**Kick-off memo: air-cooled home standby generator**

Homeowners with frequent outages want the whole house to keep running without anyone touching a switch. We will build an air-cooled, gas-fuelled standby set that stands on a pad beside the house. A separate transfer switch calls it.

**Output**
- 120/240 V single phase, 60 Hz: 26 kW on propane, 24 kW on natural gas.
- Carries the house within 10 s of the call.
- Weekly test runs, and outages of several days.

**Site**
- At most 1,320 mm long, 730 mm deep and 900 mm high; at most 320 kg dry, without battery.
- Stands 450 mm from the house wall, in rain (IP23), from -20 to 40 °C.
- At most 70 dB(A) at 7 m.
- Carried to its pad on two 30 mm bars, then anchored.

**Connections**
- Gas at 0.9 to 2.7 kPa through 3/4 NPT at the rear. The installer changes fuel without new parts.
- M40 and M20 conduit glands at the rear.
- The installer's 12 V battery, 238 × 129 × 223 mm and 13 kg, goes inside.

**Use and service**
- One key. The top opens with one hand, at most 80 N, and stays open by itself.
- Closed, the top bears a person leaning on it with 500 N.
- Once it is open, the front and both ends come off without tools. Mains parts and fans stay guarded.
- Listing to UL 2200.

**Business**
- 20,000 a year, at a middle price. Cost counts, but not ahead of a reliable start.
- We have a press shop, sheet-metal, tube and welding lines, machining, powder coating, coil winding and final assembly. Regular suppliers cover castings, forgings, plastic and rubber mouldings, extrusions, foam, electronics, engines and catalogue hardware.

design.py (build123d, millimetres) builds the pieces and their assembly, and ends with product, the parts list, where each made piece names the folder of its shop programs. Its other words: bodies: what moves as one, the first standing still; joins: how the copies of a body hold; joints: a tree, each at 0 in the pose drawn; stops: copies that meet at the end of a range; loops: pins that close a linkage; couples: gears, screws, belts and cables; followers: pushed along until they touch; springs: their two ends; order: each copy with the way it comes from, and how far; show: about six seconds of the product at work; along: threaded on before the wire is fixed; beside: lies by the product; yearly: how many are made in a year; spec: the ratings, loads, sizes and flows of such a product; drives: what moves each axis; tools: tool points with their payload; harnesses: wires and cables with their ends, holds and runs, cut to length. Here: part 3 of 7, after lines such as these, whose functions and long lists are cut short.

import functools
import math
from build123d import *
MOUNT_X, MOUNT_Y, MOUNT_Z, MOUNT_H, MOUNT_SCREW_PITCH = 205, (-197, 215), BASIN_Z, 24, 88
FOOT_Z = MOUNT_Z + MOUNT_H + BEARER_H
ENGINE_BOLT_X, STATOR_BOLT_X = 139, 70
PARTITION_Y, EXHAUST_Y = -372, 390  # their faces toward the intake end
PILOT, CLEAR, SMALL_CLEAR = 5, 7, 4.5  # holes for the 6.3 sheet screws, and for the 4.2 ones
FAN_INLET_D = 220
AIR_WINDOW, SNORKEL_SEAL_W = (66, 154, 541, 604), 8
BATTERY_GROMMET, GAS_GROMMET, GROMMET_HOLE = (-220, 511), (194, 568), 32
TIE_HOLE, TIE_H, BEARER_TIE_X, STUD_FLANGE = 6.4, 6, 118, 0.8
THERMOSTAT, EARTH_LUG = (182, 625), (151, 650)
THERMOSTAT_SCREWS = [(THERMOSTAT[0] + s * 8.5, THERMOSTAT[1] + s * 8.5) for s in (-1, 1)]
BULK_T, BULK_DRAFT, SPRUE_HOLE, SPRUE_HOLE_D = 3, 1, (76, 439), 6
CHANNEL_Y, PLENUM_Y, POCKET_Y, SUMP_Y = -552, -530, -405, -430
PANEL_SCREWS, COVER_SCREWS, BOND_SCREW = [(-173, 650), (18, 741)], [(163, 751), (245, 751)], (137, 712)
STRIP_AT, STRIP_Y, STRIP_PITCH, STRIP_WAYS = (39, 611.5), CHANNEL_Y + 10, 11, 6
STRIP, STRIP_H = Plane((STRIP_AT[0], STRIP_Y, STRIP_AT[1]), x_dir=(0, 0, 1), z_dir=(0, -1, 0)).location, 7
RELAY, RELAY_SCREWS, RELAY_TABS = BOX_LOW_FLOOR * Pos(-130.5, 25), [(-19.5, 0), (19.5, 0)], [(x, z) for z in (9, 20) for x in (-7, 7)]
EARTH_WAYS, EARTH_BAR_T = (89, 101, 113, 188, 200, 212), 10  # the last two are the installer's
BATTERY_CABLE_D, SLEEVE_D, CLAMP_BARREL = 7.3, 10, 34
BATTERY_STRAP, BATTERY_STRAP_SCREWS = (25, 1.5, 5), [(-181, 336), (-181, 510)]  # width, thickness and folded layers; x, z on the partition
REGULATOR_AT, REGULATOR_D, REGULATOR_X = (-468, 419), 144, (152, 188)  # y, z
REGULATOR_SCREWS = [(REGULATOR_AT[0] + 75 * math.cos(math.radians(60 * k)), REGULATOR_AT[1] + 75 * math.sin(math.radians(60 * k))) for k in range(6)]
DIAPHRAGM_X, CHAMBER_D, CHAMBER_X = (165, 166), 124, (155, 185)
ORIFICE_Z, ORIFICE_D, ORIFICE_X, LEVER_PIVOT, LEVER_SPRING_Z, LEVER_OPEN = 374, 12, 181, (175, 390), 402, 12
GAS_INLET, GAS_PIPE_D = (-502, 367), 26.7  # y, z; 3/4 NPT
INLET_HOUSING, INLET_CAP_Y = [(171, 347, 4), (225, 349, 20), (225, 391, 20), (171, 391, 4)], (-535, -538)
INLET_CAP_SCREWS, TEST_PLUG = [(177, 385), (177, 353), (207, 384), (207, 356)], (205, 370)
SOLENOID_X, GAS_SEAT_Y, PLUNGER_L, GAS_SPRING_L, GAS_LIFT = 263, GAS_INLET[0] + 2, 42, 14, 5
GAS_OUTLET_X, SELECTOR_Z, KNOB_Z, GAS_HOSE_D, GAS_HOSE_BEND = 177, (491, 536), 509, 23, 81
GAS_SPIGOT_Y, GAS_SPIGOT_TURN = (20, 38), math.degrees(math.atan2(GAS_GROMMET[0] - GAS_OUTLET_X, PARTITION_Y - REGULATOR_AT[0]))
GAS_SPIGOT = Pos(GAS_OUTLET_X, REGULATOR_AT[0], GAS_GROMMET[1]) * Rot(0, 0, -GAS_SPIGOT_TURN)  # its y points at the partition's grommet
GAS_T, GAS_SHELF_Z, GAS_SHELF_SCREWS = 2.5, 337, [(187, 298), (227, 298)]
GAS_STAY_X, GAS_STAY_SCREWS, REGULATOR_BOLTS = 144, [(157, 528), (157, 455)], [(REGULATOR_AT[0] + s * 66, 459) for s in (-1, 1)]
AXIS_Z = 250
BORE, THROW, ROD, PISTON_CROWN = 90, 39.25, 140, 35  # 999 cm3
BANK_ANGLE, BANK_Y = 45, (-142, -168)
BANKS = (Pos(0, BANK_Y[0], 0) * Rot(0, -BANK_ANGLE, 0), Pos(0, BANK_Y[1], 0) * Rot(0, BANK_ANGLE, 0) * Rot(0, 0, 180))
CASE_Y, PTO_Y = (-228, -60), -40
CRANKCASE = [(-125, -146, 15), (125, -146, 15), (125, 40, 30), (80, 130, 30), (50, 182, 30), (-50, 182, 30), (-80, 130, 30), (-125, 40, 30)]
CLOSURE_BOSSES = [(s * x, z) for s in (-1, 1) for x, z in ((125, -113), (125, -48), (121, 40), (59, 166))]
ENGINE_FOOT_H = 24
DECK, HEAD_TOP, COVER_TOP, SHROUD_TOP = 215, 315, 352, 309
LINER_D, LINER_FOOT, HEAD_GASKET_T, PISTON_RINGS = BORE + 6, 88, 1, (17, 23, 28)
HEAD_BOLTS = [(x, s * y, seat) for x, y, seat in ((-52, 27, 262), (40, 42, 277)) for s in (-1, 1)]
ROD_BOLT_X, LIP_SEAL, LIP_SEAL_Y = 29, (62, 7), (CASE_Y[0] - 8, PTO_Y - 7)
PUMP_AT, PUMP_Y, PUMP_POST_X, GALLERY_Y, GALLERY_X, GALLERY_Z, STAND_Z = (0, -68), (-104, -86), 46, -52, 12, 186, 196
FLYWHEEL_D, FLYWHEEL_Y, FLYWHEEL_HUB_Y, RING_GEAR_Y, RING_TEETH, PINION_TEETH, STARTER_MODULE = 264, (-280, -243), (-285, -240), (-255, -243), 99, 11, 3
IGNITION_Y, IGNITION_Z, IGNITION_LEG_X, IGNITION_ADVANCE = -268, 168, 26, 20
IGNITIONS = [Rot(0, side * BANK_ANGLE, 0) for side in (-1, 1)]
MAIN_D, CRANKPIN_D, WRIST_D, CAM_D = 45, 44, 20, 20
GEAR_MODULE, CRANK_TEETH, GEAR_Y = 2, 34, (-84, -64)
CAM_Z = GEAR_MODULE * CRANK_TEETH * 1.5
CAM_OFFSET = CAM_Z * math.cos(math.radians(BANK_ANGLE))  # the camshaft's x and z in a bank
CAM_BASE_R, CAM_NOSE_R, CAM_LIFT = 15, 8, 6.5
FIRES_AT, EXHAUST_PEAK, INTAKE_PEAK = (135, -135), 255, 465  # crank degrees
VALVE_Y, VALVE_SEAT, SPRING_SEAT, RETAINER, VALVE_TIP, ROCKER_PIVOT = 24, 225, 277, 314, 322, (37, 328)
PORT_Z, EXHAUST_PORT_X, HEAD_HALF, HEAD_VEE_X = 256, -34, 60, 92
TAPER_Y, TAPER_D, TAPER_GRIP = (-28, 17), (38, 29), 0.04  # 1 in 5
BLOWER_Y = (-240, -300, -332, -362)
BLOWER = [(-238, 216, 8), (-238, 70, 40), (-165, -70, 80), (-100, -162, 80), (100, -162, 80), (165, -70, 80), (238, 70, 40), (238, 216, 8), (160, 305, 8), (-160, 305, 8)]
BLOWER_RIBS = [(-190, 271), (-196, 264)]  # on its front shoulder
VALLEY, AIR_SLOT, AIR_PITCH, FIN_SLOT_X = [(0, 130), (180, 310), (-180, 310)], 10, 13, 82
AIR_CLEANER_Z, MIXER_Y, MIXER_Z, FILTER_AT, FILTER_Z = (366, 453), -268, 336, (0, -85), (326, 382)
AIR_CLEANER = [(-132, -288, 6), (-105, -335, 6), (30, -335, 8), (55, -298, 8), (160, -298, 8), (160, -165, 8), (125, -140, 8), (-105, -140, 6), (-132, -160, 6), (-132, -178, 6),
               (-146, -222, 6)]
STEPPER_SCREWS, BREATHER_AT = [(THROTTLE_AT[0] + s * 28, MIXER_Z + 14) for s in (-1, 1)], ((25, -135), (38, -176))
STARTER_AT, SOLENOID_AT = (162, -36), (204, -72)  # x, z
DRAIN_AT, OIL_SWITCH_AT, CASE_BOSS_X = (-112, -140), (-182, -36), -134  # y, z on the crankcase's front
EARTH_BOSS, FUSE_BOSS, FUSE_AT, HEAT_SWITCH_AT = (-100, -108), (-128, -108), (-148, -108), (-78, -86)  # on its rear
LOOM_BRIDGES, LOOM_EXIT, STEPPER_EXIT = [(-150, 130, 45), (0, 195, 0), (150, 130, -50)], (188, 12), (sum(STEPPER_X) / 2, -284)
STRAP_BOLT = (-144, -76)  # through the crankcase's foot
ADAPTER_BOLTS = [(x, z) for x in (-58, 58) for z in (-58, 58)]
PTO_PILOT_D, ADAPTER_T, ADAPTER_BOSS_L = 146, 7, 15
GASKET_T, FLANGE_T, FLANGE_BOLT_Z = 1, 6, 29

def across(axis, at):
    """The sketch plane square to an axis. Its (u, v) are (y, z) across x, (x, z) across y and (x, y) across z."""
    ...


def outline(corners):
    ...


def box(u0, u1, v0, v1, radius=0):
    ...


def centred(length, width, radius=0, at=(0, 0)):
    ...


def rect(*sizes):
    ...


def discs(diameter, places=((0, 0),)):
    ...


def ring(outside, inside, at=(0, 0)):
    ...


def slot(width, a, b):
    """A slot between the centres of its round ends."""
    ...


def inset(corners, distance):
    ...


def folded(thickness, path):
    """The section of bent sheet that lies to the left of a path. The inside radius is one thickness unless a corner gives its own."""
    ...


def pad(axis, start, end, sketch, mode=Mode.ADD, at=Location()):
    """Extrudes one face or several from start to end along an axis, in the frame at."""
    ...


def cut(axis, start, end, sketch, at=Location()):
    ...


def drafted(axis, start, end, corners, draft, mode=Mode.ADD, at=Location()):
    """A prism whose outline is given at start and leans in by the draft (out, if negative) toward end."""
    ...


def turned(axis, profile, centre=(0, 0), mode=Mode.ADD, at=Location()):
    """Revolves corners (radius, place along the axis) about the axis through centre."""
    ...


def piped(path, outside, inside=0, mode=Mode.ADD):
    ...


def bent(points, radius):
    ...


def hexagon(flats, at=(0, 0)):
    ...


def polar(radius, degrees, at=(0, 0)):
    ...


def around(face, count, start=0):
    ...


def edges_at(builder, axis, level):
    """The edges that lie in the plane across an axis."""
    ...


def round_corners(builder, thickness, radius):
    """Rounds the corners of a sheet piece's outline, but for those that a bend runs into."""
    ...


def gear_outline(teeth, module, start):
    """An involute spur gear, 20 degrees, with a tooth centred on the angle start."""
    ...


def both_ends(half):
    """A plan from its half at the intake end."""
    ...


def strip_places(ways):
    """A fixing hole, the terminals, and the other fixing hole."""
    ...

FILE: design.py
def make_terminal_strip(ways):
    places = strip_places(ways)
    with BuildPart() as part:
        pad("z", 0, STRIP_H, outline(centred(STRIP_PITCH * (ways + 2) + 3, 16, 1)))
        pad("z", STRIP_H, STRIP_H + 6, [outline(centred(1.6, 16, 0, (x + STRIP_PITCH / 2, 0))) for x, _ in places[:-1]])
        cut("z", 0, STRIP_H, discs(4.5, places[::ways + 1]))
        cut("z", 1, STRIP_H, discs(4, places[1:-1]))
    return part.part


def make_start_relay():
    with BuildPart() as part:
        pad("z", 0, 3, slot(12, *RELAY_SCREWS))
        pad("z", 0, 28, outline(centred(28, 27, 2)))
        pad("y", 13, 24, [outline(centred(6.3, 0.8, 0, tab)) for tab in RELAY_TABS])
        cut("z", 0, 3, discs(4.5, RELAY_SCREWS))
    return part.part


def make_earth_bar():
    z, back = BOND_SCREW[1], CHANNEL_Y + BULK_T
    screws = [(way, back + EARTH_BAR_T / 2) for way in EARTH_WAYS]
    with BuildPart() as part:
        pad("y", back, back + EARTH_BAR_T, rect(EARTH_WAYS[0] - 8, EARTH_WAYS[-1] + 8, z - 7, z + 7, 0.5))
        pad("z", z + 7, z + 11, discs(6, screws))
        cut("z", z + 9.5, z + 11, [outline(centred(1, 7, 0, at)) for at in screws])
        cut("y", back, back + EARTH_BAR_T, discs(PILOT + 0.5, [BOND_SCREW]) + discs(7, [(way, z) for way in EARTH_WAYS]))
    return part.part


def tie_saddle(at=Location()):
    """The bundle lies along its x."""
    pad("z", 0, TIE_H, outline(centred(14, 10, 2)), at=at)
    cut("y", -5, 5, rect(-2.7, 2.7, 2, TIE_H - 1.5), at)


def make_tie_mount():
    """A saddle on a split arrowhead, for sheet up to 3."""
    stem, grip = TIE_HOLE / 2 - 0.05, -3.1
    with BuildPart() as part:
        turned("z", [(0, 0), (stem, 0), (stem, grip), (stem + 0.5, grip), (stem + 0.5, grip - 0.5), (2, -8), (0, -8)])
        cut("z", -8, 0, [rect(-1.5, 1.5, -4, 4), rect(-4, 4, 2, 4), rect(-4, 4, -4, -2)])
        tie_saddle()
    return part.part


def make_weld_stud():
    with BuildPart() as part:
        turned("z", [(0, 0), (3.75, 0), (3.75, STUD_FLANGE), (3, STUD_FLANGE), (3, 12.3), (2.5, 12.8), (0, 12.8)])
    return part.part


def make_thermostat():
    """Disc thermostat with two spade tabs; its back is on y = 0."""
    ears = [(x - THERMOSTAT[0], z - THERMOSTAT[1]) for x, z in THERMOSTAT_SCREWS]
    with BuildPart() as part:
        pad("y", 0, -1, slot(8, *ears))
        turned("y", [(0, 0), (8, 0), (8, -11, 1.5), (0, -11)])
        pad("y", -8, -8.8, rect(-3.15, 3.15, -16, 16))
        cut("y", 0, -1, discs(3.2, ears))
    return part.part


def make_earth_lug():
    with BuildPart() as part:
        pad("x", -6.5, 6.5, outline([(0, 7), (-3, 7), (-3, -9), (-14, -9, 1), (-14, -21, 1), (0, -21)]))
        pad("y", -14, -17, discs(7, [(0, -15)]))
        cut("y", -15.5, -17, rect(-4, 4, -15.5, -14.5))
        cut("y", 0, -3, discs(6.6))
        cut("z", -22, -8, discs(7, [(0, -7)]))
    return part.part


def battery_clamp(post):
    """Post clamp for a 1 in 9 taper of that size at its foot; the cable's barrel points along -x."""
    with BuildPart() as part:
        pad("z", -6.5, 6.5, discs(post + 8))
        pad("z", -6.5, 6.5, rect(-24, 0, -7, 7, 1))
        pad("x", -CLAMP_BARREL, -22, discs(SLEEVE_D))
        cut("z", -6.5, 6.5, rect(-22, 0, -1, 1))
        pad("y", -13, 13, discs(6, [(-17, 0)]))
        for side in (-1, 1):
            pad("y", side * 7, side * 12, hexagon(10, (-17, 0)))
        turned("z", [(0, -6.5), (post / 2, -6.5), (post / 2 - 13 / 18, 6.5), (0, 6.5)], mode=Mode.SUBTRACT)
    return part.part


def make_battery_boot():
    """A cap, open toward -z, whose neck sits on the cable along -x."""
    with BuildPart() as part:
        turned("x", [(0, -46), (6, -46), (15, -8), (15, 0), (0, 0)])
        turned("z", [(0, -9), (17, -9), (17, 19, 4), (0, 19)])
        cut("z", -16, 16.5, discs(29))
        cut("z", -16, 6.6, rect(-24.2, 0, -14, 14))
        cut("z", -16, -9, rect(-46, 0, -16, 16))
        cut("x", -46, 0, discs(BATTERY_CABLE_D))
        cut("x", -CLAMP_BARREL - 4, 17, discs(SLEEVE_D - 0.4))
    return part.part


def make_battery_strap():
    """The installer leads it under the battery, up its front and back over its top. It is drawn folded up, as it is shipped"""
    (width, thickness, layers), ((x, low), (_, high)) = BATTERY_STRAP, BATTERY_STRAP_SCREWS
    pack_y = PARTITION_Y - layers * thickness
    with BuildPart() as part:
        pad("y", PARTITION_Y - thickness, PARTITION_Y, outline(centred(width, high - low + 20, 2, (x, (low + high) / 2))))
        pad("y", pack_y, PARTITION_Y, rect(x - width / 2, x + width / 2, low + 14, high - 14))
        pad("y", pack_y - 6, pack_y, outline(centred(width + 5, 36, 3, (x, low + 50))))  # the buckle
        cut("y", PARTITION_Y - thickness, PARTITION_Y, discs(CLEAR, BATTERY_STRAP_SCREWS))
    return part.part


def make_shrink_sleeve():
    with BuildPart() as part:
        r, mouth = SLEEVE_D / 2, -CLAMP_BARREL
        turned("x", [(r - 0.2, mouth + 6), (r + 1, mouth + 6), (r + 1, mouth - 1), (r, mouth - 5), (r, mouth - 36), (BATTERY_CABLE_D / 2, mouth - 36), (BATTERY_CABLE_D / 2, mouth),
                     (r - 0.2, mouth)])
    return part.part


def grommet(hole, bore, sheet):
    """Its groove lies from z = 0 down through the sheet."""
    with BuildPart() as part:
        lip = hole / 2 + 4
        turned("z", [(bore / 2, -sheet - 3), (lip, -sheet - 3, 1.5), (lip, -sheet), (hole / 2, -sheet), (hole / 2, 0), (lip, 0), (lip, hole / 6, 2.5), (bore / 2, hole / 6)])
    return part.part


def make_blanking_plug(hole, sheet):
    neck = hole / 2
    with BuildPart() as part:
        turned("z", [(0, 2.5), (neck + 1, 2.5, 6), (neck + 4, 0.5), (neck + 4, 0), (neck, 0), (neck, -sheet), (neck + 0.4, -sheet - 0.3), (neck - 0.4, -6),
                     (neck - 1, -6), (neck - 1, 1.5), (0, 1.5)])
        cut("z", -6, 0, around(rect(neck - 2, neck + 2, -2, 2), 12))  # spring fingers
    return part.part


# ---------------------------------------------------------------- gas train

def make_gas_shelf():
    face = PLENUM_Y - GAS_T
    with BuildPart() as part:
        pad("x", 171, 256, folded(GAS_T, [(-430, GAS_SHELF_Z), (face, GAS_SHELF_Z), (face, 287)]))
        cut("y", face - 1, PLENUM_Y + 1, discs(CLEAR, GAS_SHELF_SCREWS))
        round_corners(part, GAS_T, 3)
    return part.part


def make_gas_stay():
    with BuildPart() as part:
        pad("z", 440, 538, folded(GAS_T, [(GAS_STAY_X + 23, PARTITION_Y), (GAS_STAY_X - GAS_T, PARTITION_Y), (GAS_STAY_X - GAS_T, -545)]))
        cut("x", GAS_STAY_X - 3, GAS_STAY_X + 1, [outline([(-547, 469), (-390, 539), (-547, 539)]), *discs(6.6, REGULATOR_BOLTS)])
        cut("y", PARTITION_Y - 3, PARTITION_Y, discs(CLEAR, GAS_STAY_SCREWS))
        round_corners(part, GAS_T, 3)
    return part.part


def regulator_rim():
    return discs(REGULATOR_D, [REGULATOR_AT]) + discs(11, REGULATOR_SCREWS)


def make_gas_regulator():
    """Body of the zero-pressure regulator: the gas passes the housing at its foot and the orifice into the diaphragm's chamber, and leaves at the top."""
    (y, z), face, back, r = REGULATOR_AT, DIAPHRAGM_X[1], REGULATOR_X[1], REGULATOR_D / 2
    with BuildPart() as part:
        turned("x", [(0, face), (r - 6, face), (r - 7, back, 4), (0, back)], REGULATOR_AT)
        pad("x", face, face + 11, regulator_rim())
        pad("y", INLET_CAP_Y[0], y + 22, outline(INLET_HOUSING))
        pad("y", y - 20, y + 20, outline([(back - 1, 385), (208, 385), (208, 405, 2), (195, 405), (195, 434, 2), (back - 1, 434)]))
        pad("z", GAS_SHELF_Z, 352, rect(174, 204, -520, -450, 3))
        pad("z", z + 45, SELECTOR_Z[0], outline(centred(2 * (GAS_OUTLET_X - face) + 3, 34, 3, (GAS_OUTLET_X + 1.5, y))))
        pad("x", 200, 227, discs(36, [GAS_INLET]))
        cut("x", face, CHAMBER_X[1], discs(CHAMBER_D, [REGULATOR_AT]))
        pad("x", ORIFICE_X, CHAMBER_X[1], discs(ORIFICE_D + 3, [(y, ORIFICE_Z)]))
        pad("x", LEVER_PIVOT[0] - 3, CHAMBER_X[1], [outline(centred(4, 7, 1, (y + s * 7.2, LEVER_PIVOT[1]))) for s in (-1, 1)])
        pad("y", y - 6, y + 6, discs(2.5, [LEVER_PIVOT]))
        cut("x", 211, 228, discs(GAS_PIPE_D, [GAS_INLET]))
        cut("x", 192, 212, discs(20, [GAS_INLET]))
        cut("y", INLET_CAP_Y[0], y + 8, discs(18, [(199, TEST_PLUG[1])]))
        cut("x", ORIFICE_X, 199, discs(ORIFICE_D, [(y, ORIFICE_Z)]))
        cut("z", z + 55, SELECTOR_Z[0], discs(20, [(GAS_OUTLET_X, y)]))
        cut("x", face, face + 11, discs(4, REGULATOR_SCREWS))
        cut("y", INLET_CAP_Y[0], INLET_CAP_Y[0] + 10, discs(4, INLET_CAP_SCREWS))
    return part.part


def make_regulator_cover():
    """With the bosses that it hangs by, and the vent of the diaphragm's dry side."""
    back, face, r, vent = REGULATOR_X[0], DIAPHRAGM_X[0], REGULATOR_D / 2, (157, 383)
    with BuildPart() as part:
        turned("x", [(0, back), (r - 8, back, 4), (r - 6, face), (0, face)], REGULATOR_AT)
        pad("x", face - 5, face, regulator_rim())
        pad("x", GAS_STAY_X, face, discs(13, REGULATOR_BOLTS))
        pad("y", -540, -515, discs(13, [vent]))
        cut("x", CHAMBER_X[0], face, discs(CHAMBER_D, [REGULATOR_AT]))
        cut("y", -540, -517, discs(7, [vent]))
        cut("x", face - 5, face, discs(4.5, REGULATOR_SCREWS))
        cut("x", GAS_STAY_X, GAS_STAY_X + 12, discs(6, REGULATOR_BOLTS))
    return part.part


def make_diaphragm():
    """Coated fabric with one roll, clamped at its rim"""
    (x0, x1), r = DIAPHRAGM_X, CHAMBER_D / 2
    with BuildPart() as part:
        pad("x", x0, x1, regulator_rim())
        cut("x", x0, x1, [ring(CHAMBER_D - 2, CHAMBER_D - 26, REGULATOR_AT), *discs(4.5, REGULATOR_SCREWS)])
        turned("x", [(r - 14, x0), (r - 7, x0 - 7, 5), (r, x0), (r - 0.5, x1), (r - 7, x0 - 5.5, 4), (r - 13.5, x1)], REGULATOR_AT)
    return part.part


def make_diaphragm_plate():
    """Its stem bears on the lever"""
    x, tip = DIAPHRAGM_X[1], LEVER_PIVOT[0] - 1
    with BuildPart() as part:
        turned("x", [(0, x), (46, x), (46, x + 0.8), (2.5, x + 0.8), (2.5, tip, 2), (0, tip)], REGULATOR_AT)
    return part.part


def make_regulator_lever():
    """The engine's suction draws the diaphragm against its long arm, and lifts its pad off the orifice"""
    (x, z), y = LEVER_PIVOT, REGULATOR_AT[0]
    with BuildPart() as part:
        pad("y", y - 5, y + 5, [rect(x - 1, x + 1, ORIFICE_Z - 4, REGULATOR_AT[1] + 4), *discs(6, [LEVER_PIVOT])])
        turned("x", [(0, x), (3, x), (3, ORIFICE_X - 3), (8.5, ORIFICE_X - 3), (8.5, ORIFICE_X), (0, ORIFICE_X)], (y, ORIFICE_Z))
        cut("y", y - 5, y + 5, discs(2.6, [LEVER_PIVOT]))
    return part.part


def make_inlet_cap():
    with BuildPart() as part:
        pad("y", *INLET_CAP_Y, outline(inset(INLET_HOUSING, 0.5)))
        cut("y", *INLET_CAP_Y, discs(4.5, INLET_CAP_SCREWS) + discs(6, [TEST_PLUG]))
    return part.part

def make_gas_valve():
    """Solenoid shut-off valve: 3/4 NPT male into the regulator, 3/4 NPT female toward the supply, whose pressure holds the disc on its seat. Its inside is"""
    (y, z), x = GAS_INLET, SOLENOID_X
    with BuildPart() as part:
        pad("x", 213, 231, discs(GAS_PIPE_D, [GAS_INLET]))
        pad("x", 230, 240, hexagon(32, GAS_INLET))
        pad("x", 240, 286, outline(centred(36, 38, 6, GAS_INLET)))
        pad("x", 286, 308, hexagon(34, GAS_INLET))
        pad("y", y + 18, y + 62, discs(14, [(x, z)]))
        pad("y", y + 62, y + 67, hexagon(17, (x, z)))
        cut("x", 290, 309, discs(GAS_PIPE_D, [GAS_INLET]))
        cut("x", x + 12, 290, discs(22, [GAS_INLET]))
        cut("x", x + 9, x + 21, discs(16, [(y + 6, z)]))
        cut("y", GAS_SEAT_Y, y + 15, discs(28, [(x, z)]))
        cut("y", y + 15, GAS_SEAT_Y + PLUNGER_L + GAS_SPRING_L, discs(11.1, [(x, z)]))
        piped(bent([(x, GAS_SEAT_Y + 1, z), (x, y - 8, z), (248, y - 8, z), (238, y, z), (212, y, z)], 8), 14, mode=Mode.SUBTRACT)
    return part.part


def make_gas_plunger():
    y = GAS_SEAT_Y
    with BuildPart() as part:
        turned("y", [(0, y), (8.5, y), (8.5, y + 3), (5.5, y + 3), (5.5, y + PLUNGER_L), (0, y + PLUNGER_L)], (SOLENOID_X, GAS_INLET[1]))
    return part.part


def hose_barb(tip):
    return [(7, tip - 4), (8.6, tip - 4), (7.8, tip), (7, tip)]


def make_fuel_selector():
    """Plug cock, with an elbow to the hose's spigot."""
    (z0, z1), x, y, top = SELECTOR_Z, GAS_OUTLET_X, REGULATOR_AT[0], GAS_GROMMET[1]
    way = bent([(x, y, z0 - 10), (x, y, top), (GAS_SPIGOT * Pos(0, GAS_SPIGOT_Y[1])).position], 12)
    with BuildPart() as part:
        pad("z", z0, z1, outline(centred(26, 28, 4, (x, y))))
        pad("z", z0 - 10, z1 + 10, discs(20, [(x, y)]))
        piped(way, 16)
        pad("y", GAS_SPIGOT_Y[0] - 3, GAS_SPIGOT_Y[0], discs(20), at=GAS_SPIGOT)
        turned("y", hose_barb(GAS_SPIGOT_Y[1]), at=GAS_SPIGOT)
        piped(way, 13, mode=Mode.SUBTRACT)
        cut("y", y - 14, y + 11, discs(20.1, [(x, KNOB_Z)]))
    return part.part


def make_selector_knob():
    """Its plug has a wide orifice for natural gas, and across it a narrow one for propane."""
    x, y = GAS_OUTLET_X, REGULATOR_AT[0]
    with BuildPart() as part:
        turned("y", [(0, y + 10.9), (10, y + 10.9), (10, y - 14.1), (14, y - 14.1), (14, y - 22, 1), (0, y - 22)], (x, KNOB_Z))
        pad("y", y - 22, y - 30, outline(centred(25, 6, 2, (x, KNOB_Z))))
        cut("z", KNOB_Z - 11, KNOB_Z + 11, discs(13, [(x, y)]))
        cut("x", x - 11, x + 11, discs(8.5, [(y, KNOB_Z)]))
    return part.part


def make_gas_hose():
    """Straight through the partition, and in one easy bend to the mixer."""
    reach, z = (MIXER_Y - REGULATOR_AT[0]) / math.cos(math.radians(GAS_SPIGOT_TURN)), AXIS_Z + MIXER_Z
    way = [*[(GAS_SPIGOT * Pos(0, y)).position for y in (GAS_SPIGOT_Y[0], reach)], (70, MIXER_Y, z), (30, MIXER_Y, z)]
    with BuildPart() as part:
        piped(bent(way, GAS_HOSE_BEND), GAS_HOSE_D, 15)
    return part.part


def make_hose_clamp():
    """A worm-drive clip, with its screw along x."""
    screw = (GAS_HOSE_D / 2 + 3.5, 0)
    with BuildPart() as part:
        pad("z", -4.5, 4.5, discs(GAS_HOSE_D + 0.6))
        pad("x", -7, 7, outline(centred(8, 10, 3, screw)))
        pad("x", -12, -7, hexagon(7, screw))
        cut("x", -12, -10.5, outline(centred(1.2, 9, 0, screw)))
        cut("z", -5, 5, discs(GAS_HOSE_D - 0.8))
    return part.part


# ---------------------------------------------------------------- engine: a bought unit, drawn with its running gear

def make_crankcase():
    (y0, y1), foot, deck = CASE_Y, FOOT_Z - AXIS_Z, DECK - HEAD_GASKET_T
    lifters, galleries = [(CAM_OFFSET, s * VALVE_Y) for s in (-1, 1)], (-GALLERY_X, GALLERY_X)
    with BuildPart() as part:
        pad("y", y0, y1, outline(CRANKCASE))
        pad("y", y1 - 7, y1, outline(inset(CRANKCASE, -4)))
        pad("y", FILTER_AT[1] - 20, y1, rect(-36, 36, 170, STAND_Z, 4))
        for side in (-1, 1):
            pad("z", foot, foot + ENGINE_FOOT_H, rect(side * 100, side * 152, y0 + 4, y1, 6))
        pad("x", CASE_BOSS_X, -120, [ring(20, 7, (-124, -13)), ring(14, 6, (-97, -26)), *discs(16, [(-182, -13), (-92, -85), (-82, -65)]), *discs(24, [OIL_SWITCH_AT]),
                                     rect(-78, -72, -110, -68)])
        pad("x", -CASE_BOSS_X, 120, discs(16, [EARTH_BOSS, FUSE_BOSS]) + discs(20, [HEAT_SWITCH_AT]))
        pad("y", y0 + 20, y1, discs(12, [(-123, -114)]))  # oil gallery
        pad("y", y0, y0 + 8, slot(60, (130, STARTER_AT[1]), STARTER_AT))
        for bank, coil, y in zip(BANKS, IGNITIONS, BANK_Y):
            add([bank * Pos(0, 0, z) * Solid.extrude(rect(-98, 58, -HEAD_HALF, HEAD_HALF - 1, 20), (0, 0, 2.5)) for z in range(135, DECK - 5, 10)])
            pad("y", IGNITION_Y + 6, y, discs(12, [(s * IGNITION_LEG_X, IGNITION_Z) for s in (-1, 1)]), at=coil)
        cut("y", y0 + 8, y1, outline(inset(CRANKCASE, 6)))
        pad("y", y1 - 26, y1, discs(22, CLOSURE_BOSSES))
        for bank in BANKS:
            pad("z", LINER_FOOT, deck, discs(BORE + 14), at=bank)
            pad("z", 108, deck, rect(46, 86, -38, 38, 10), at=bank)
            pad("z", 166, deck, discs(20, [bolt[:2] for bolt in HEAD_BOLTS]), at=bank)
            cut("z", 80, deck, discs(LINER_D) + discs(18.1, lifters), bank)
            cut("z", 170, deck, discs(10, [bolt[:2] for bolt in HEAD_BOLTS]), bank)
        pad("y", LIP_SEAL_Y[0], -205, discs(72))
        pad("y", y0, -208, discs(34, [(0, CAM_Z)]))
        cut("y", LIP_SEAL_Y[0], -205, discs(MAIN_D + 0.1) + discs(40, [STARTER_AT]))
        cut("y", LIP_SEAL_Y[0], LIP_SEAL_Y[0] + LIP_SEAL[1], discs(LIP_SEAL[0]))
        cut("y", y0 + 4, -208, discs(CAM_D + 0.1, [(0, CAM_Z)]))
        cut("y", FILTER_AT[1] - 6, y1, discs(8, [(x, GALLERY_Z) for x in galleries]))
        cut("z", GALLERY_Z, STAND_Z, discs(7, [(x, FILTER_AT[1]) for x in galleries]))
        cut("z", 170, STAND_Z, discs(10, BREATHER_AT[:1]))
        cut("z", 50, 130, discs(13, [DIPSTICK_AT]))
        cut("y", y1 - 23, y1, discs(8, CLOSURE_BOSSES))
        cut("z", foot, foot + ENGINE_FOOT_H, discs(11, [(s * ENGINE_BOLT_X, MOUNT_Y[0]) for s in (-1, 1)]))
        cut("x", -CASE_BOSS_X, -CASE_BOSS_X - 13, discs(6, [EARTH_BOSS, FUSE_BOSS]))
        cut("x", -CASE_BOSS_X, 110, discs(10, [HEAT_SWITCH_AT]))
        cut("z", foot, foot + ENGINE_FOOT_H, discs(6.6, [STRAP_BOLT]))
        cut("x", -153, -100, discs(9, [(DRAIN_AT[0], DRAIN_AT[1] + 2)]))
    return part.part


def make_cylinder_liner():
    with BuildPart() as part:
        pad("z", LINER_FOOT, DECK - HEAD_GASKET_T, ring(LINER_D, BORE))
    return part.part


def make_head_gasket():
    with BuildPart() as part:
        pad("z", DECK - HEAD_GASKET_T, DECK, outline([(-64, -38, 10), (-20, -54, 20), (52, -54, 10), (86, -38, 10), (86, 38, 10), (52, 54, 10), (-20, 54, 20), (-64, 38, 10)]))
        cut("z", DECK - HEAD_GASKET_T, DECK, discs(BORE + 1) + discs(11, [bolt[:2] for bolt in HEAD_BOLTS]) + discs(18, [(CAM_OFFSET, s * VALVE_Y) for s in (-1, 1)]))
    return part.part


def make_closure_plate():
    """Its galleries lead the oil from the pump up to the filter, and down again to the main bearing."""
    y, pump = CASE_Y[1], (PUMP_POST_X, PUMP_AT[1])
    galleries = [[pump, (GALLERY_X, GALLERY_Z)], [(-GALLERY_X, GALLERY_Z), (-32, 70), (0, 0)]]
    with BuildPart() as part:
        pad("y", y, y + 7, [outline(inset(CRANKCASE, -4)), rect(-36, 36, 170, STAND_Z, 4)])
        pad("y", y, y + 14, discs(22, CLOSURE_BOSSES))
        for way in galleries:
            pad("y", y, y + 16, [slot(18, a, b) for a, b in zip(way, way[1:])])
        pad("y", y, y + 12, [slot(4, (0, 0), boss) for boss in CLOSURE_BOSSES])
        pad("y", y, PTO_Y, discs(76) + discs(23, ADAPTER_BOLTS) + discs(38, [(0, CAM_Z)]))
        pad("y", y, PTO_Y, ring(170, 140))
        pad("y", y, PTO_Y + 3, ring(PTO_PILOT_D, 134))  # pilot of the adapter
        pad("x", -146, -120, rect(y, y + 18, -31, -11, 3))
        cut("x", -146, -132, discs(8, [(y + 9, -21)]))
        cut("y", y, PTO_Y, discs(MAIN_D + 0.1))
        cut("y", LIP_SEAL_Y[1], PTO_Y, discs(LIP_SEAL[0]))
        cut("y", y + 2, PTO_Y, discs(10, ADAPTER_BOLTS))
        cut("y", y, y + 14, discs(CAM_D + 0.1, [(0, CAM_Z)]) + discs(9, CLOSURE_BOSSES))
        for way in galleries:
            piped(bent([(x, GALLERY_Y, z) for x, z in way], 20), 7, mode=Mode.SUBTRACT)
        cut("y", y, GALLERY_Y + 4, discs(8, [pump, (GALLERY_X, GALLERY_Z), (-GALLERY_X, GALLERY_Z)]))
    return part.part


def make_lip_seal():
    (outside, width), lip = LIP_SEAL, MAIN_D / 2 + 0.03
    with BuildPart() as part:
        turned("z", [(lip + 1, 0), (outside / 2, 0), (outside / 2, width), (outside / 2 - 2, width), (outside / 2 - 2, 2), (lip + 3, 2), (lip + 3, width - 1), (lip, width - 2)])
    return part.part


def make_oil_pump():
    """On two posts of which one delivers, with its strainer in the sump."""
    (y0, y1), z = PUMP_Y, PUMP_AT[1]
    posts, middle = [(s * PUMP_POST_X, z) for s in (-1, 1)], sum(PUMP_Y) / 2
    with BuildPart() as part:
        pad("y", y0, y1, [*discs(56, [PUMP_AT]), slot(16, *posts)])
        pad("y", y1, CASE_Y[1], discs(16, posts))
        pad("y", y0 - 3, y0, [hexagon(10, at) for at in posts])
        turned("z", [(0, z), (7, z), (7, -122), (22, -128), (22, -134), (0, -134)], (0, middle))
        cut("z", -134, z - 12, discs(9, [(0, middle)]))
        piped(bent([(12, middle, z), (PUMP_POST_X, middle, z), (PUMP_POST_X, CASE_Y[1], z)], 5), 8, mode=Mode.SUBTRACT)
        cut("y", y0 + 3, y1, discs(12.1, [PUMP_AT]))
    return part.part


def make_pump_gear():
    with BuildPart() as part:
        pad("y", *GEAR_Y, gear_outline(CRANK_TEETH, GEAR_MODULE, 90 + 180 / CRANK_TEETH))
        pad("y", PUMP_Y[0] + 3.2, GEAR_Y[0], discs(12))
        pad("y", GEAR_Y[1], CASE_Y[1] - 0.2, discs(16))
    return part.part


def flywheel_key(mode=Mode.ADD):
    pad("x", -2.5, 2.5, rect(-270, -251, 13, 22), mode)


def make_crankshaft():
    pin_y, (nose, seat) = (BANK_Y[1] - 13, BANK_Y[0] + 13), FLYWHEEL_HUB_Y
    web = outline([(-30, -THROW - 29, 26), (30, -THROW - 29, 26), (34, 0, 10), (68, 20, 6), (42, 68, 40), (-42, 68, 40), (-68, 20, 6), (-34, 0, 10)])
    main = MAIN_D / 2
    with BuildPart() as part:
        turned("y", [(0, nose + 32), (6, nose + 32), (6, nose), (16, nose), (20, seat), (main, seat), (main, -204.8), (30, -204.8), (30, -200), (0, -200)])
        turned("y", [(0, -110), (26, -110), (26, CASE_Y[1] - 0.2), (main, CASE_Y[1] - 0.2), (main, TAPER_Y[0] - 4), (TAPER_D[0] / 2, TAPER_Y[0] - 4),
                     (TAPER_D[0] / 2, TAPER_Y[0]), (TAPER_D[1] / 2, TAPER_Y[1]), (6, TAPER_Y[1]), (6, -20), (0, -20)])
        pad("y", pin_y[0] - 21, pin_y[0], web)
        pad("y", pin_y[1], pin_y[1] + 21, web)
        pad("y", *pin_y, discs(CRANKPIN_D, [(0, -THROW)]))
        pad("y", *GEAR_Y, gear_outline(CRANK_TEETH, GEAR_MODULE, 90))
        flywheel_key(Mode.SUBTRACT)
        piped(bent([(0, GALLERY_Y, main + 1), (0, GALLERY_Y, 0), (0, -100, 0), *[(0, y, -THROW + 6) for y in BANK_Y], (0, -216, 6), (0, -216, main + 1)], 6), 5, mode=Mode.SUBTRACT)
        cut("z", -THROW - CRANKPIN_D / 2, -THROW + 7, discs(4, [(0, y) for y in BANK_Y]))  # oil for the big ends
    return part.part


def make_flywheel_key():
    with BuildPart() as part:
        flywheel_key()
    return part.part


def make_ignition_magnet():
    """Runs ahead of the crankpin, and so passes each coil before its piston's top."""
    with BuildPart() as part:
        pad("y", IGNITION_Y - 9, IGNITION_Y + 9, ring(FLYWHEEL_D, FLYWHEEL_D - 24))
        pad("y", *FLYWHEEL_Y, Rot(0, 0, -IGNITION_ADVANCE) * rect(-IGNITION_LEG_X, IGNITION_LEG_X, -FLYWHEEL_D, 0), Mode.INTERSECT)
    return part.part


def fan_bolts():
    return [polar(60, 45 + 90 * k) for k in range(4)]


def make_flywheel():
    (y0, y1), (nose, seat), r = FLYWHEEL_Y, FLYWHEEL_HUB_Y, FLYWHEEL_D / 2
    with BuildPart() as part:
        turned("y", [(20, seat), (36, seat), (36, y0 + 14, 5), (r - 30, y0 + 14, 5), (r - 30, y1), (r, y1), (r, y0), (36, y0), (36, nose), (16, nose)])
        flywheel_key(Mode.SUBTRACT)
        add(make_ignition_magnet(), mode=Mode.SUBTRACT)
        cut("y", y0, y0 + 14, discs(6, fan_bolts()))
    return part.part


def make_ring_gear():
    pitch = RING_TEETH * STARTER_MODULE / 2
    teeth = [polar(pitch + rise * STARTER_MODULE, 360 * (k + f) / RING_TEETH) for k in range(RING_TEETH) for rise, f in ((-1.25, 0), (1, 0.26), (1, 0.5), (-1.25, 0.76))]
    with BuildPart() as part:
        pad("y", *RING_GEAR_Y, Face(outline(teeth).outer_wire(), [Wire.make_circle(FLYWHEEL_D / 2)]))
    return part.part


def make_ignition_coil():
    """On a laminated horseshoe, 0.3 off the flywheel."""
    y0, y1 = IGNITION_Y - 6, IGNITION_Y + 6
    with BuildPart() as part:
        pad("y", y0, y1, [rect(s * (IGNITION_LEG_X - 6), s * (IGNITION_LEG_X + 6), 120, IGNITION_Z + 8, 2) for s in (-1, 1)])
        cut("y", y0, y1, discs(FLYWHEEL_D + 0.6))
        pad("x", 6 - IGNITION_LEG_X, IGNITION_LEG_X - 6, outline(centred(32, 30, 9, (IGNITION_Y, IGNITION_Z + 1))))
        pad("y", y0 - 4, y0, [hexagon(8, (s * IGNITION_LEG_X, IGNITION_Z)) for s in (-1, 1)])
    return part.part


def make_engine_fan():
    y = FLYWHEEL_Y[0]
    with BuildPart() as part:
        pad("y", y - 3, y, ring(280, 90))
        pad("y", y - 38, y - 3, around(outline([(88, 0), (136, 26), (135, 28.5), (87, 2.5)]), 18))
        pad("y", y - 40, y - 38, ring(280, 210))
        cut("y", y - 3, y, discs(6.6, fan_bolts()))
    return part.part


def rod_forging():
    with BuildPart() as part:
        pad("y", -7, 7, outline([(-16, 20), (16, 20), (10, ROD - 8), (-10, ROD - 8)]))
        for side in (-1, 1):
            cut("y", side * 2.5, side * 7, outline([(-10, 36, 4), (10, 36, 4), (6, ROD - 22, 4), (-6, ROD - 22, 4)]))
        pad("y", -12.8, 12.8, discs(CRANKPIN_D + 16) + discs(WRIST_D + 12, [(0, ROD)]))
        pad("y", -10, 10, rect(-ROD_BOLT_X - 7, ROD_BOLT_X + 7, -21, 20, 3))
        cut("y", -13, 13, discs(CRANKPIN_D + 0.1) + discs(WRIST_D + 0.1, [(0, ROD)]))
        cut("z", -21, 16, discs(8, [(s * ROD_BOLT_X, 0) for s in (-1, 1)]))
    return part.part


def rod_half(keep):
    with BuildPart() as part:
        add(rod_forging())
        split(bisect_by=Plane.XY, keep=keep)
    return part.part


def make_piston():
    """About its wrist pin."""
    r = BORE / 2 - 0.05
    grooves = [corner for z in PISTON_RINGS for corner in ((r, z), (BORE / 2 - 3.5, z), (BORE / 2 - 3.5, z + 2), (r, z + 2))]
    with BuildPart() as part:
        turned("z", [(r - 4, -22), (r, -22), *grooves, (r, PISTON_CROWN), (0, PISTON_CROWN), (0, PISTON_CROWN - 8), (r - 8, PISTON_CROWN - 8, 5)])
        for side in (-1, 1):
            pad("y", side * 13, side * 40, discs(WRIST_D + 12))
        cut("y", -BORE, BORE, discs(WRIST_D))
    return part.part


def make_camshaft():
    nose = CAM_BASE_R + CAM_LIFT - CAM_NOSE_R
    flank = math.degrees(math.acos((CAM_BASE_R - CAM_NOSE_R) / nose))
    flanks = outline([polar(CAM_BASE_R, -flank), polar(CAM_NOSE_R, -flank, (nose, 0)), polar(CAM_NOSE_R, flank, (nose, 0)), polar(CAM_BASE_R, flank)])
    with BuildSketch() as lobe:
        add([flanks, *discs(2 * CAM_BASE_R), *discs(2 * CAM_NOSE_R, [(nose, 0)])])
    with BuildPart() as part:
        pad("y", CASE_Y[0] + 4.2, CASE_Y[1] + 13.8, discs(CAM_D))
        pad("y", *GEAR_Y, gear_outline(2 * CRANK_TEETH, GEAR_MODULE, -90 + 90 / CRANK_TEETH))
        cut("y", *GEAR_Y, discs(28, [polar(38, 90 * k) for k in range(4)]))
        for y, lean, fires in zip(BANK_Y, (-BANK_ANGLE, BANK_ANGLE), FIRES_AT):
            for offset, peak in ((VALVE_Y, EXHAUST_PEAK), (-VALVE_Y, INTAKE_PEAK)):
                pad("y", y + offset - 6, y + offset + 6, Rot(0, 0, 90 - lean - (fires + peak) / 2) * lobe.face())
    return part.part


def make_pushrod():
    """With its hydraulic lifter."""
    foot = CAM_OFFSET + CAM_BASE_R
    with BuildPart() as part:
        turned("z", [(0, foot), (13, foot), (13, foot + 3), (9, foot + 3), (9, foot + 60), (4, foot + 62), (4, VALVE_TIP, 3.5), (0, VALVE_TIP)])
    return part.part


def make_rocker():
    x, z = ROCKER_PIVOT
    with BuildPart() as part:
        pad("y", -6, 6, outline([(-6, VALVE_TIP, 1), (CAM_OFFSET + 5, VALVE_TIP, 1), (CAM_OFFSET + 5, z, 2), (x, z + 10, 10), (-6, z, 2)]))
        pad("y", -6, 6, discs(19, [ROCKER_PIVOT]))
        cut("y", -6, 6, discs(10.1, [ROCKER_PIVOT]))
    return part.part


def make_valve():
    """With its retainer."""
    with BuildPart() as part:
        turned("z", [(0, VALVE_SEAT - 2.5), (17.5, VALVE_SEAT - 2.5), (17.5, VALVE_SEAT), (14, VALVE_SEAT), (3.5, VALVE_SEAT + 6), (3.5, RETAINER), (13, RETAINER),
                     (13, RETAINER + 2.5), (3.5, RETAINER + 2.5), (3.5, VALVE_TIP, 3), (0, VALVE_TIP)])
    return part.part


def make_valve_spring():
    with BuildPart() as part:
        pad("z", 0, RETAINER - SPRING_SEAT, ring(25, 19))
    return part.part


ROCKER_COVER = [(-24, -44, 8), (8, -44, 20), (52, -56, 14), (87, -36, 12), (87, 36, 12), (52, 56, 14), (8, 44, 20), (-24, 44, 8)]
PLUG_SEAT = Pos(-30, 0, 243) * Rot(0, -BANK_ANGLE + 15, 0)  # in a bank
PLUG_BOOT_Z, PLUG_BOOT_L, PLUG_LEAD_Z, FILLER_AT, FILLER_D = 58, 26, 106, (48, 0), 32
HOSE_CLIP, ENGINE_PLUG, WING_NUTS, SOLENOID_TAB = (-262, -251, 86), (-284, 94), [(-120, -222), (136, -222)], 15
SOLENOID_SADDLE = Pos(SOLENOID_AT[0], -190, SOLENOID_AT[1]) * Rot(0, 45, 0) * Pos(0, 0, 21) * Rot(0, 0, 90)
DIPSTICK, DIPSTICK_AT = Pos(60, -33, 380) * Rot(-16, 0, 0), (100, -96)


def cylinder_head(exhaust_side):
    valves, rods = [(0, s * VALVE_Y) for s in (-1, 1)], [(CAM_OFFSET, s * VALVE_Y) for s in (-1, 1)]
    exhaust_y, face = exhaust_side * VALVE_Y, exhaust_side * HEAD_HALF
    flange_bolts = [polar(s * FLANGE_BOLT_Z, -BANK_ANGLE + 90, (EXHAUST_PORT_X, PORT_Z)) for s in (-1, 1)]
    section = [(-98, DECK), (HEAD_VEE_X, DECK), (HEAD_VEE_X, 297), (-30, 297), (-98, 229)]
    between_fins = Face(rect(-110, 110, -70, 70).outer_wire(), [outline(both_ends([(-62, -36, 10), (-22, -50, 20), (50, -56, 14), (86, -38, 12)])).outer_wire()])
    with BuildPart() as part:
        pad("y", -HEAD_HALF, HEAD_HALF, outline(section))
        add([Pos(0, 0, z) * Solid.extrude(between_fins, (0, 0, 6)) for z in range(DECK + 8, 272, 9)], mode=Mode.SUBTRACT)
        pad("y", face / 2, face, [slot(20, *flange_bolts), *discs(44, [(EXHAUST_PORT_X, PORT_Z)])])
        pad("x", 70, HEAD_VEE_X, outline(centred(74, 44, 12, (0, PORT_Z))))
        pad("z", 290, HEAD_TOP, outline(inset(ROCKER_COVER, -3)))
        cut("z", DECK, VALVE_SEAT, discs(BORE - 3))
        cut("z", SPRING_SEAT, HEAD_TOP, outline(inset(ROCKER_COVER, 2)))
        pad("z", SPRING_SEAT, ROCKER_PIVOT[1] + 9, outline(centred(18, 2 * VALVE_Y - 12.4, 0, (ROCKER_PIVOT[0], 0))))
        pad("y", -VALVE_Y - 9, VALVE_Y + 9, discs(10, [ROCKER_PIVOT]))
        for side in (-1, 1):
            pad("y", side * (VALVE_Y + 6.2), side * (VALVE_Y + 9), discs(15, [ROCKER_PIVOT]))
        cut("z", VALVE_SEAT, PORT_Z + 8, discs(30, valves))
        cut("z", DECK, HEAD_TOP, discs(7.1, valves) + discs(12, rods))
        for x, y, seat in HEAD_BOLTS:
            turned("z", [(0, DECK), (5.5, DECK), (5.5, seat), (10, seat), (10, 296), (0, 296)], (x, y), Mode.SUBTRACT)
        piped(bent([(0, exhaust_y, PORT_Z), (EXHAUST_PORT_X, exhaust_y + exhaust_side * 12, PORT_Z), (EXHAUST_PORT_X, face * 1.1, PORT_Z)], 16), 27, mode=Mode.SUBTRACT)
        piped(bent([(0, -exhaust_y, PORT_Z), (45, 0, PORT_Z), (HEAD_VEE_X + 1, 0, PORT_Z)], 30), 27, mode=Mode.SUBTRACT)
        cut("y", face, face - exhaust_side * 16, discs(8, flange_bolts))
        cut("z", -52, 0, discs(14), PLUG_SEAT)
        cut("z", 0, 70, discs(25), PLUG_SEAT)
    return part.part


def make_spark_plug():
    """M14 x 1.25, long reach."""
    with BuildPart() as part:
        turned("z", [(0, -30), (1.2, -30), (3, -26.5), (7, -26.5), (7, 0), (10, 0), (10, 5), (5.5, 5), (5.5, 40), (3, 40), (3, 48), (0, 48)])
        pad("z", 5, 13, hexagon(16))
    return part.part


def make_plug_boot():
    with BuildPart() as part:
        turned("z", [(5.5, 18), (9, 18), (10, PLUG_BOOT_Z + 9, 8), (0, PLUG_BOOT_Z + 9), (0, 48), (5.5, 48)])
        turned("x", [(0, -4), (7.5, -4), (5, -PLUG_BOOT_L), (0, -PLUG_BOOT_L)], (0, PLUG_BOOT_Z))
    return part.part


def make_rocker_cover():
    with BuildPart() as part:
        drafted("z", HEAD_TOP, COVER_TOP, ROCKER_COVER, 7)
        fillet(edges_at(part, "z", COVER_TOP), 3)
        pad("z", HEAD_TOP, HEAD_TOP + 4, outline(inset(ROCKER_COVER, -6)))
        fillet(edges_at(part, "z", HEAD_TOP + 4), 2.5)
        drafted("z", HEAD_TOP, COVER_TOP - 1.5, inset(ROCKER_COVER, 1.5), 7, Mode.SUBTRACT)
        cut("z", COVER_TOP - 2, COVER_TOP, discs(FILLER_D, [FILLER_AT]))
    return part.part


def make_oil_cap():
    """A plug with a pull loop."""
    r, top = FILLER_D / 2, COVER_TOP
    with BuildPart() as part:
        turned("z", [(0, top - 5), (r, top - 5), (r, top), (r + 5, top), (r + 5, top + 7, 2), (r - 1, top + 7, 1), (r - 2, top + 1), (0, top + 1)], FILLER_AT)
        pad("z", top, top + 3, rect(10, 30, -7, 7))
        pad("y", -6, 6, slot(18, (2, top + 9), (14, top + 9)))
        cut("y", -7, 7, slot(12, (2, top + 9.5), (14, top + 9.5)))
    return part.part


def cylinder_baffle(side):
    """The pressed shroud outside a cylinder and round its rocker box; side is -1 at the front."""
    bank, bank_y = BANKS[side > 0], BANK_Y[side > 0]
    head_y, slope = bank_y + HEAD_HALF, SHROUD_TOP * math.sqrt(2)
    path = [(side * 135, 2), (side * 152, 2), (side * 238, 76, 14), (side * 238, slope - 238, 10), (side * (slope - 299), 299, 6), (side * 126, 299)]
    with BuildPart() as part:
        pad("y", BLOWER_Y[0], head_y + 40, folded(1, path if side > 0 else path[::-1]))
        drafted("x", side * 237.5, side * 245, box(head_y - 14, head_y + 32, 110, 168, 9), 30)
        fillet(edges_at(part, "x", side * 245), 4)
        cut("x", side * 100, side * 260, [outline([(head_y + 41, 92), (head_y + 14, 24), (head_y - 30, 24), (head_y - 50, -5), (head_y + 41, -5)]),
                                          outline([(head_y + 41, 96), (head_y + 32.5, 112), (head_y + 32.5, 178), (head_y - 6, 178), (head_y - 6, 320), (head_y + 41, 320)])])
        cut("z", 285, COVER_TOP, [outline(inset(ROCKER_COVER, -6.5)), rect(-33, HEAD_VEE_X, side * 30, -side * (HEAD_HALF + 3)), rect(80, 120, -36, -29)], bank)
        cut("x", side * 220, side * 260, rect(head_y - 100, head_y - 36, 138, 230, 16))  # round the spark plug
        cut("x", side * 230, side * 260, discs(6, [(-218, 125)]))
        cut("z", SHROUD_TOP - 2, SHROUD_TOP + 1, discs(6, [(x, side * (bank_y + 222)) for x in (-6, 72)]), bank)
        pad("z", SHROUD_TOP, SHROUD_TOP + 4, hexagon(9, (32, side * (bank_y + 234))), at=bank)
        for y, reach in ((head_y - 18, 196), (head_y - 74, 206)):  # its two screws
            turned("x", [(0, -98), (5, -98), (5, -108), (11, -108), (11, -115, 1), (5, -115), (5, -118), (0, -118)], (-side * (y - bank_y), reach), at=bank)
    return part.part


def make_baffle_bracket():
    x = CASE_BOSS_X
    with BuildPart() as part:
        pad("x", x, x + 1.5, outline([(-52, -2), (-92, -2, 6), (-98, -6, 4), (-106, -1, 6), (-126, -1), (-126, 1), (-98, 22, 4), (-52, 22)]))
        pad("x", x - 4, x, hexagon(10, (-88, 9)))
        pad("x", x, CRANKCASE[0][0], discs(14, [(-88, 9)]))
    return part.part


def loom_bridges():
    return [Pos(x, BLOWER_Y[2] + 2.5, z) * Rot(0, -slope, 0) * Rot(-90, 0, 0) for x, z, slope in LOOM_BRIDGES]


def make_blower_housing():
    y0, y1, y2, y3 = BLOWER_Y
    nose = [(x * 0.8, z * 0.92 if z < 0 else z * 0.72, r) for x, z, r in BLOWER]
    with BuildPart() as part:
        for wall, mode in ((0, Mode.ADD), (2.5, Mode.SUBTRACT)):
            loft([across("y", y).location * outline(inset(corners, wall)) for y, corners in ((y0, BLOWER), (y1 + wall, BLOWER), (y2 + wall, nose))], ruled=True, mode=mode)
            pad("y", y0, y0 - 24 + wall, discs(52 - 2 * wall, [STARTER_AT]), mode)
        with BuildPart():  # the clean-out covers stand proud
            pad("y", y0 - 8, y1 + 4, Face(outline(inset(BLOWER, -1.5)).outer_wire(), [outline(inset(BLOWER, 1)).outer_wire()]))
            pad("y", y0, y1, rect(-250, 250, -14, 35), Mode.INTERSECT)
        pad("y", y0 - 2, y0 - 20, discs(4, BLOWER_RIBS))
        pad("y", y3, y2, discs(FAN_INLET_D + 6))
        pad("y", y3, y3 + 10, discs(FAN_INLET_D + 40))
        cut("y", y3, y2 + 3, discs(FAN_INLET_D))
        cut("x", -240, -230, discs(12, [ENGINE_PLUG]))
        cut("z", 295, 310, slot(9, polar(-4, 0, STEPPER_EXIT), polar(4, 0, STEPPER_EXIT)))
        for at in loom_bridges():
            tie_saddle(at)
        cut("x", -240, 240, slot(9, (y0, PLUG_LEAD_Z), (y0 - 10, PLUG_LEAD_Z)))
        pad("z", HOSE_CLIP[2] - 9, HOSE_CLIP[2] + 9, [ring(27, 21.5, HOSE_CLIP[:2]), rect(HOSE_CLIP[0] + 12, -236.5, HOSE_CLIP[1] - 4, HOSE_CLIP[1] + 4)])
    return part.part


def make_back_plate():
    """Closes the blower and stands on the crankcase."""
    y, posts, rows = BLOWER_Y[0], [(s * IGNITION_LEG_X, IGNITION_Z) for s in (-1, 1)], [IGNITION_Z + AIR_PITCH * k for k in range(-2, 11)]
    beside_posts = [(s * (IGNITION_LEG_X + 14), s * FIN_SLOT_X) for s in (-1, 1)]
    slots = [(*span, z) for z in rows for span in (beside_posts if abs(z - IGNITION_Z) <= AIR_PITCH else [(-min(FIN_SLOT_X, HEAD_TOP - z), FIN_SLOT_X)])]
    with BuildPart() as part:
        pad("y", y - 1.5, y, outline(inset(BLOWER, 2.5)))
        cut("y", y - 2, y, [outline(VALLEY), *discs(76), *discs(42, [STARTER_AT]), slot(10, polar(-9, 62, LOOM_EXIT), polar(9, 62, LOOM_EXIT))])
        for bank, side in zip(IGNITIONS, (1, -1)):
            cut("y", y - 2, y, discs(13, posts) + [slot(AIR_SLOT, (side * x0, z), (side * x1, z)) for x0, x1, z in slots], bank)
        pad("y", CASE_Y[0], y, [slot(16, (s * 108, -120), (s * 118, -124)) for s in (-1, 1)])
    return part.part


def make_valley_baffle():
    """Its wings turn the blower's air from the vee into the fins, and its slots feed the oil cooler"""
    y = BLOWER_Y[0]
    with BuildPart() as part:
        pad("y", y - 1.5, y, outline(inset(BLOWER, 2.5)))
        pad("y", y - 1.5, y, outline(VALLEY), Mode.INTERSECT)
        cut("y", y - 2, y, [slot(AIR_SLOT, (AIR_PITCH * k, 205), (AIR_PITCH * k, 258)) for k in range(-2, 3)])
        for bank, side, bank_y in zip(IGNITIONS, (1, -1), BANK_Y):
            pad("y", y, bank_y - HEAD_HALF - 0.5, rect(side * HEAD_VEE_X, side * (HEAD_VEE_X + 1.5), 168, 297), at=bank)
    return part.part


def make_fan_screen():
    y = BLOWER_Y[3] + 8
    with BuildSketch() as grille:
        add([ring(d, d - 6) for d in range(FAN_INLET_D, 40, -22)] + discs(26))
        add(around(rect(10, FAN_INLET_D / 2 - 1, -2, 2), 6))
    with BuildPart() as part:
        pad("y", y, y + 5, grille.face())
    return part.part


def make_air_cleaner():
    """The cover over the element, with the snorkel to the partition's window."""
    z0, z1 = AIR_CLEANER_Z
    x0, x1, low, high = AIR_WINDOW
    mouth = BLOWER_Y[3]  # level with the blower's, so that the set can shake
    snorkel = [(mouth, low - AXIS_Z - 3), (-336, low - AXIS_Z - 3), (-298, high - AXIS_Z - 10), (-296, z0 + 44), (-330, z0 + 44), (mouth, high - AXIS_Z + 3)]
    with BuildPart() as part:
        drafted("z", z0, z1, AIR_CLEANER, 3)
        fillet(edges_at(part, "z", z1), 1.2)
        pad("x", x0 - 3, x1 + 3, outline(snorkel))
        pad("y", mouth, mouth + 5, outline(inset(box(x0, x1, low - AXIS_Z, high - AXIS_Z, 2), -SNORKEL_SEAL_W)))
        with BuildPart(mode=Mode.SUBTRACT):
            drafted("z", z0, z1 - 3, inset(AIR_CLEANER, 3), 3)
            cut("z", z1 - 16, z1, [slot(39, at, (1.3 * at[0], at[1])) for at in WING_NUTS])
            cut("z", z0 + 3, z1, discs(12, WING_NUTS))
        cut("z", z1 - 13, z1, [slot(33, at, (1.3 * at[0], at[1])) for at in WING_NUTS])
        cut("x", x0, x1, outline(inset(snorkel, 2.5)))
        cut("y", mouth, mouth + 5, rect(x0, x1, low - AXIS_Z, high - AXIS_Z))
        cut("y", -302, -290, rect(x0, x1 - 4, z0 + 4, z0 + 40))
    return part.part


def make_cleaner_base():
    z = AIR_CLEANER_Z[0]
    with BuildPart() as part:
        drafted("z", z, z + 3, inset(AIR_CLEANER, 3), 3)
        cut("z", z, z + 3, discs(34, [(0, MIXER_Y)]) + discs(10, BREATHER_AT[1:]))
    return part.part


def make_air_filter():
    plan = [(-98, -305, 40), (10, -310, 30), (112, -250, 30), (112, -150, 36), (-98, -150, 40)]
    with BuildPart() as part:
        pad("z", AIR_CLEANER_Z[0] + 3, AIR_CLEANER_Z[1] - 3, outline(plan))
        cut("z", *AIR_CLEANER_Z, outline(inset(plan, 16)))
    return part.part


def make_wing_nut():
    with BuildPart() as part:
        turned("z", [(0, 0), (11, 0), (11, 3), (7, 4), (6, 15, 2), (0, 15)])
        pad("y", -2, 2, outline([(-8, 2), (8, 2), (15, 16, 3), (-15, 16, 3)]))
    return part.part


def make_breather_hose():
    foot, head = BREATHER_AT
    with BuildPart() as part:
        piped(bent([(*foot, CRANKCASE[4][1]), (*foot, 290), (*head, 345), (*head, AIR_CLEANER_Z[0])], 50), 16, 10)
    return part.part
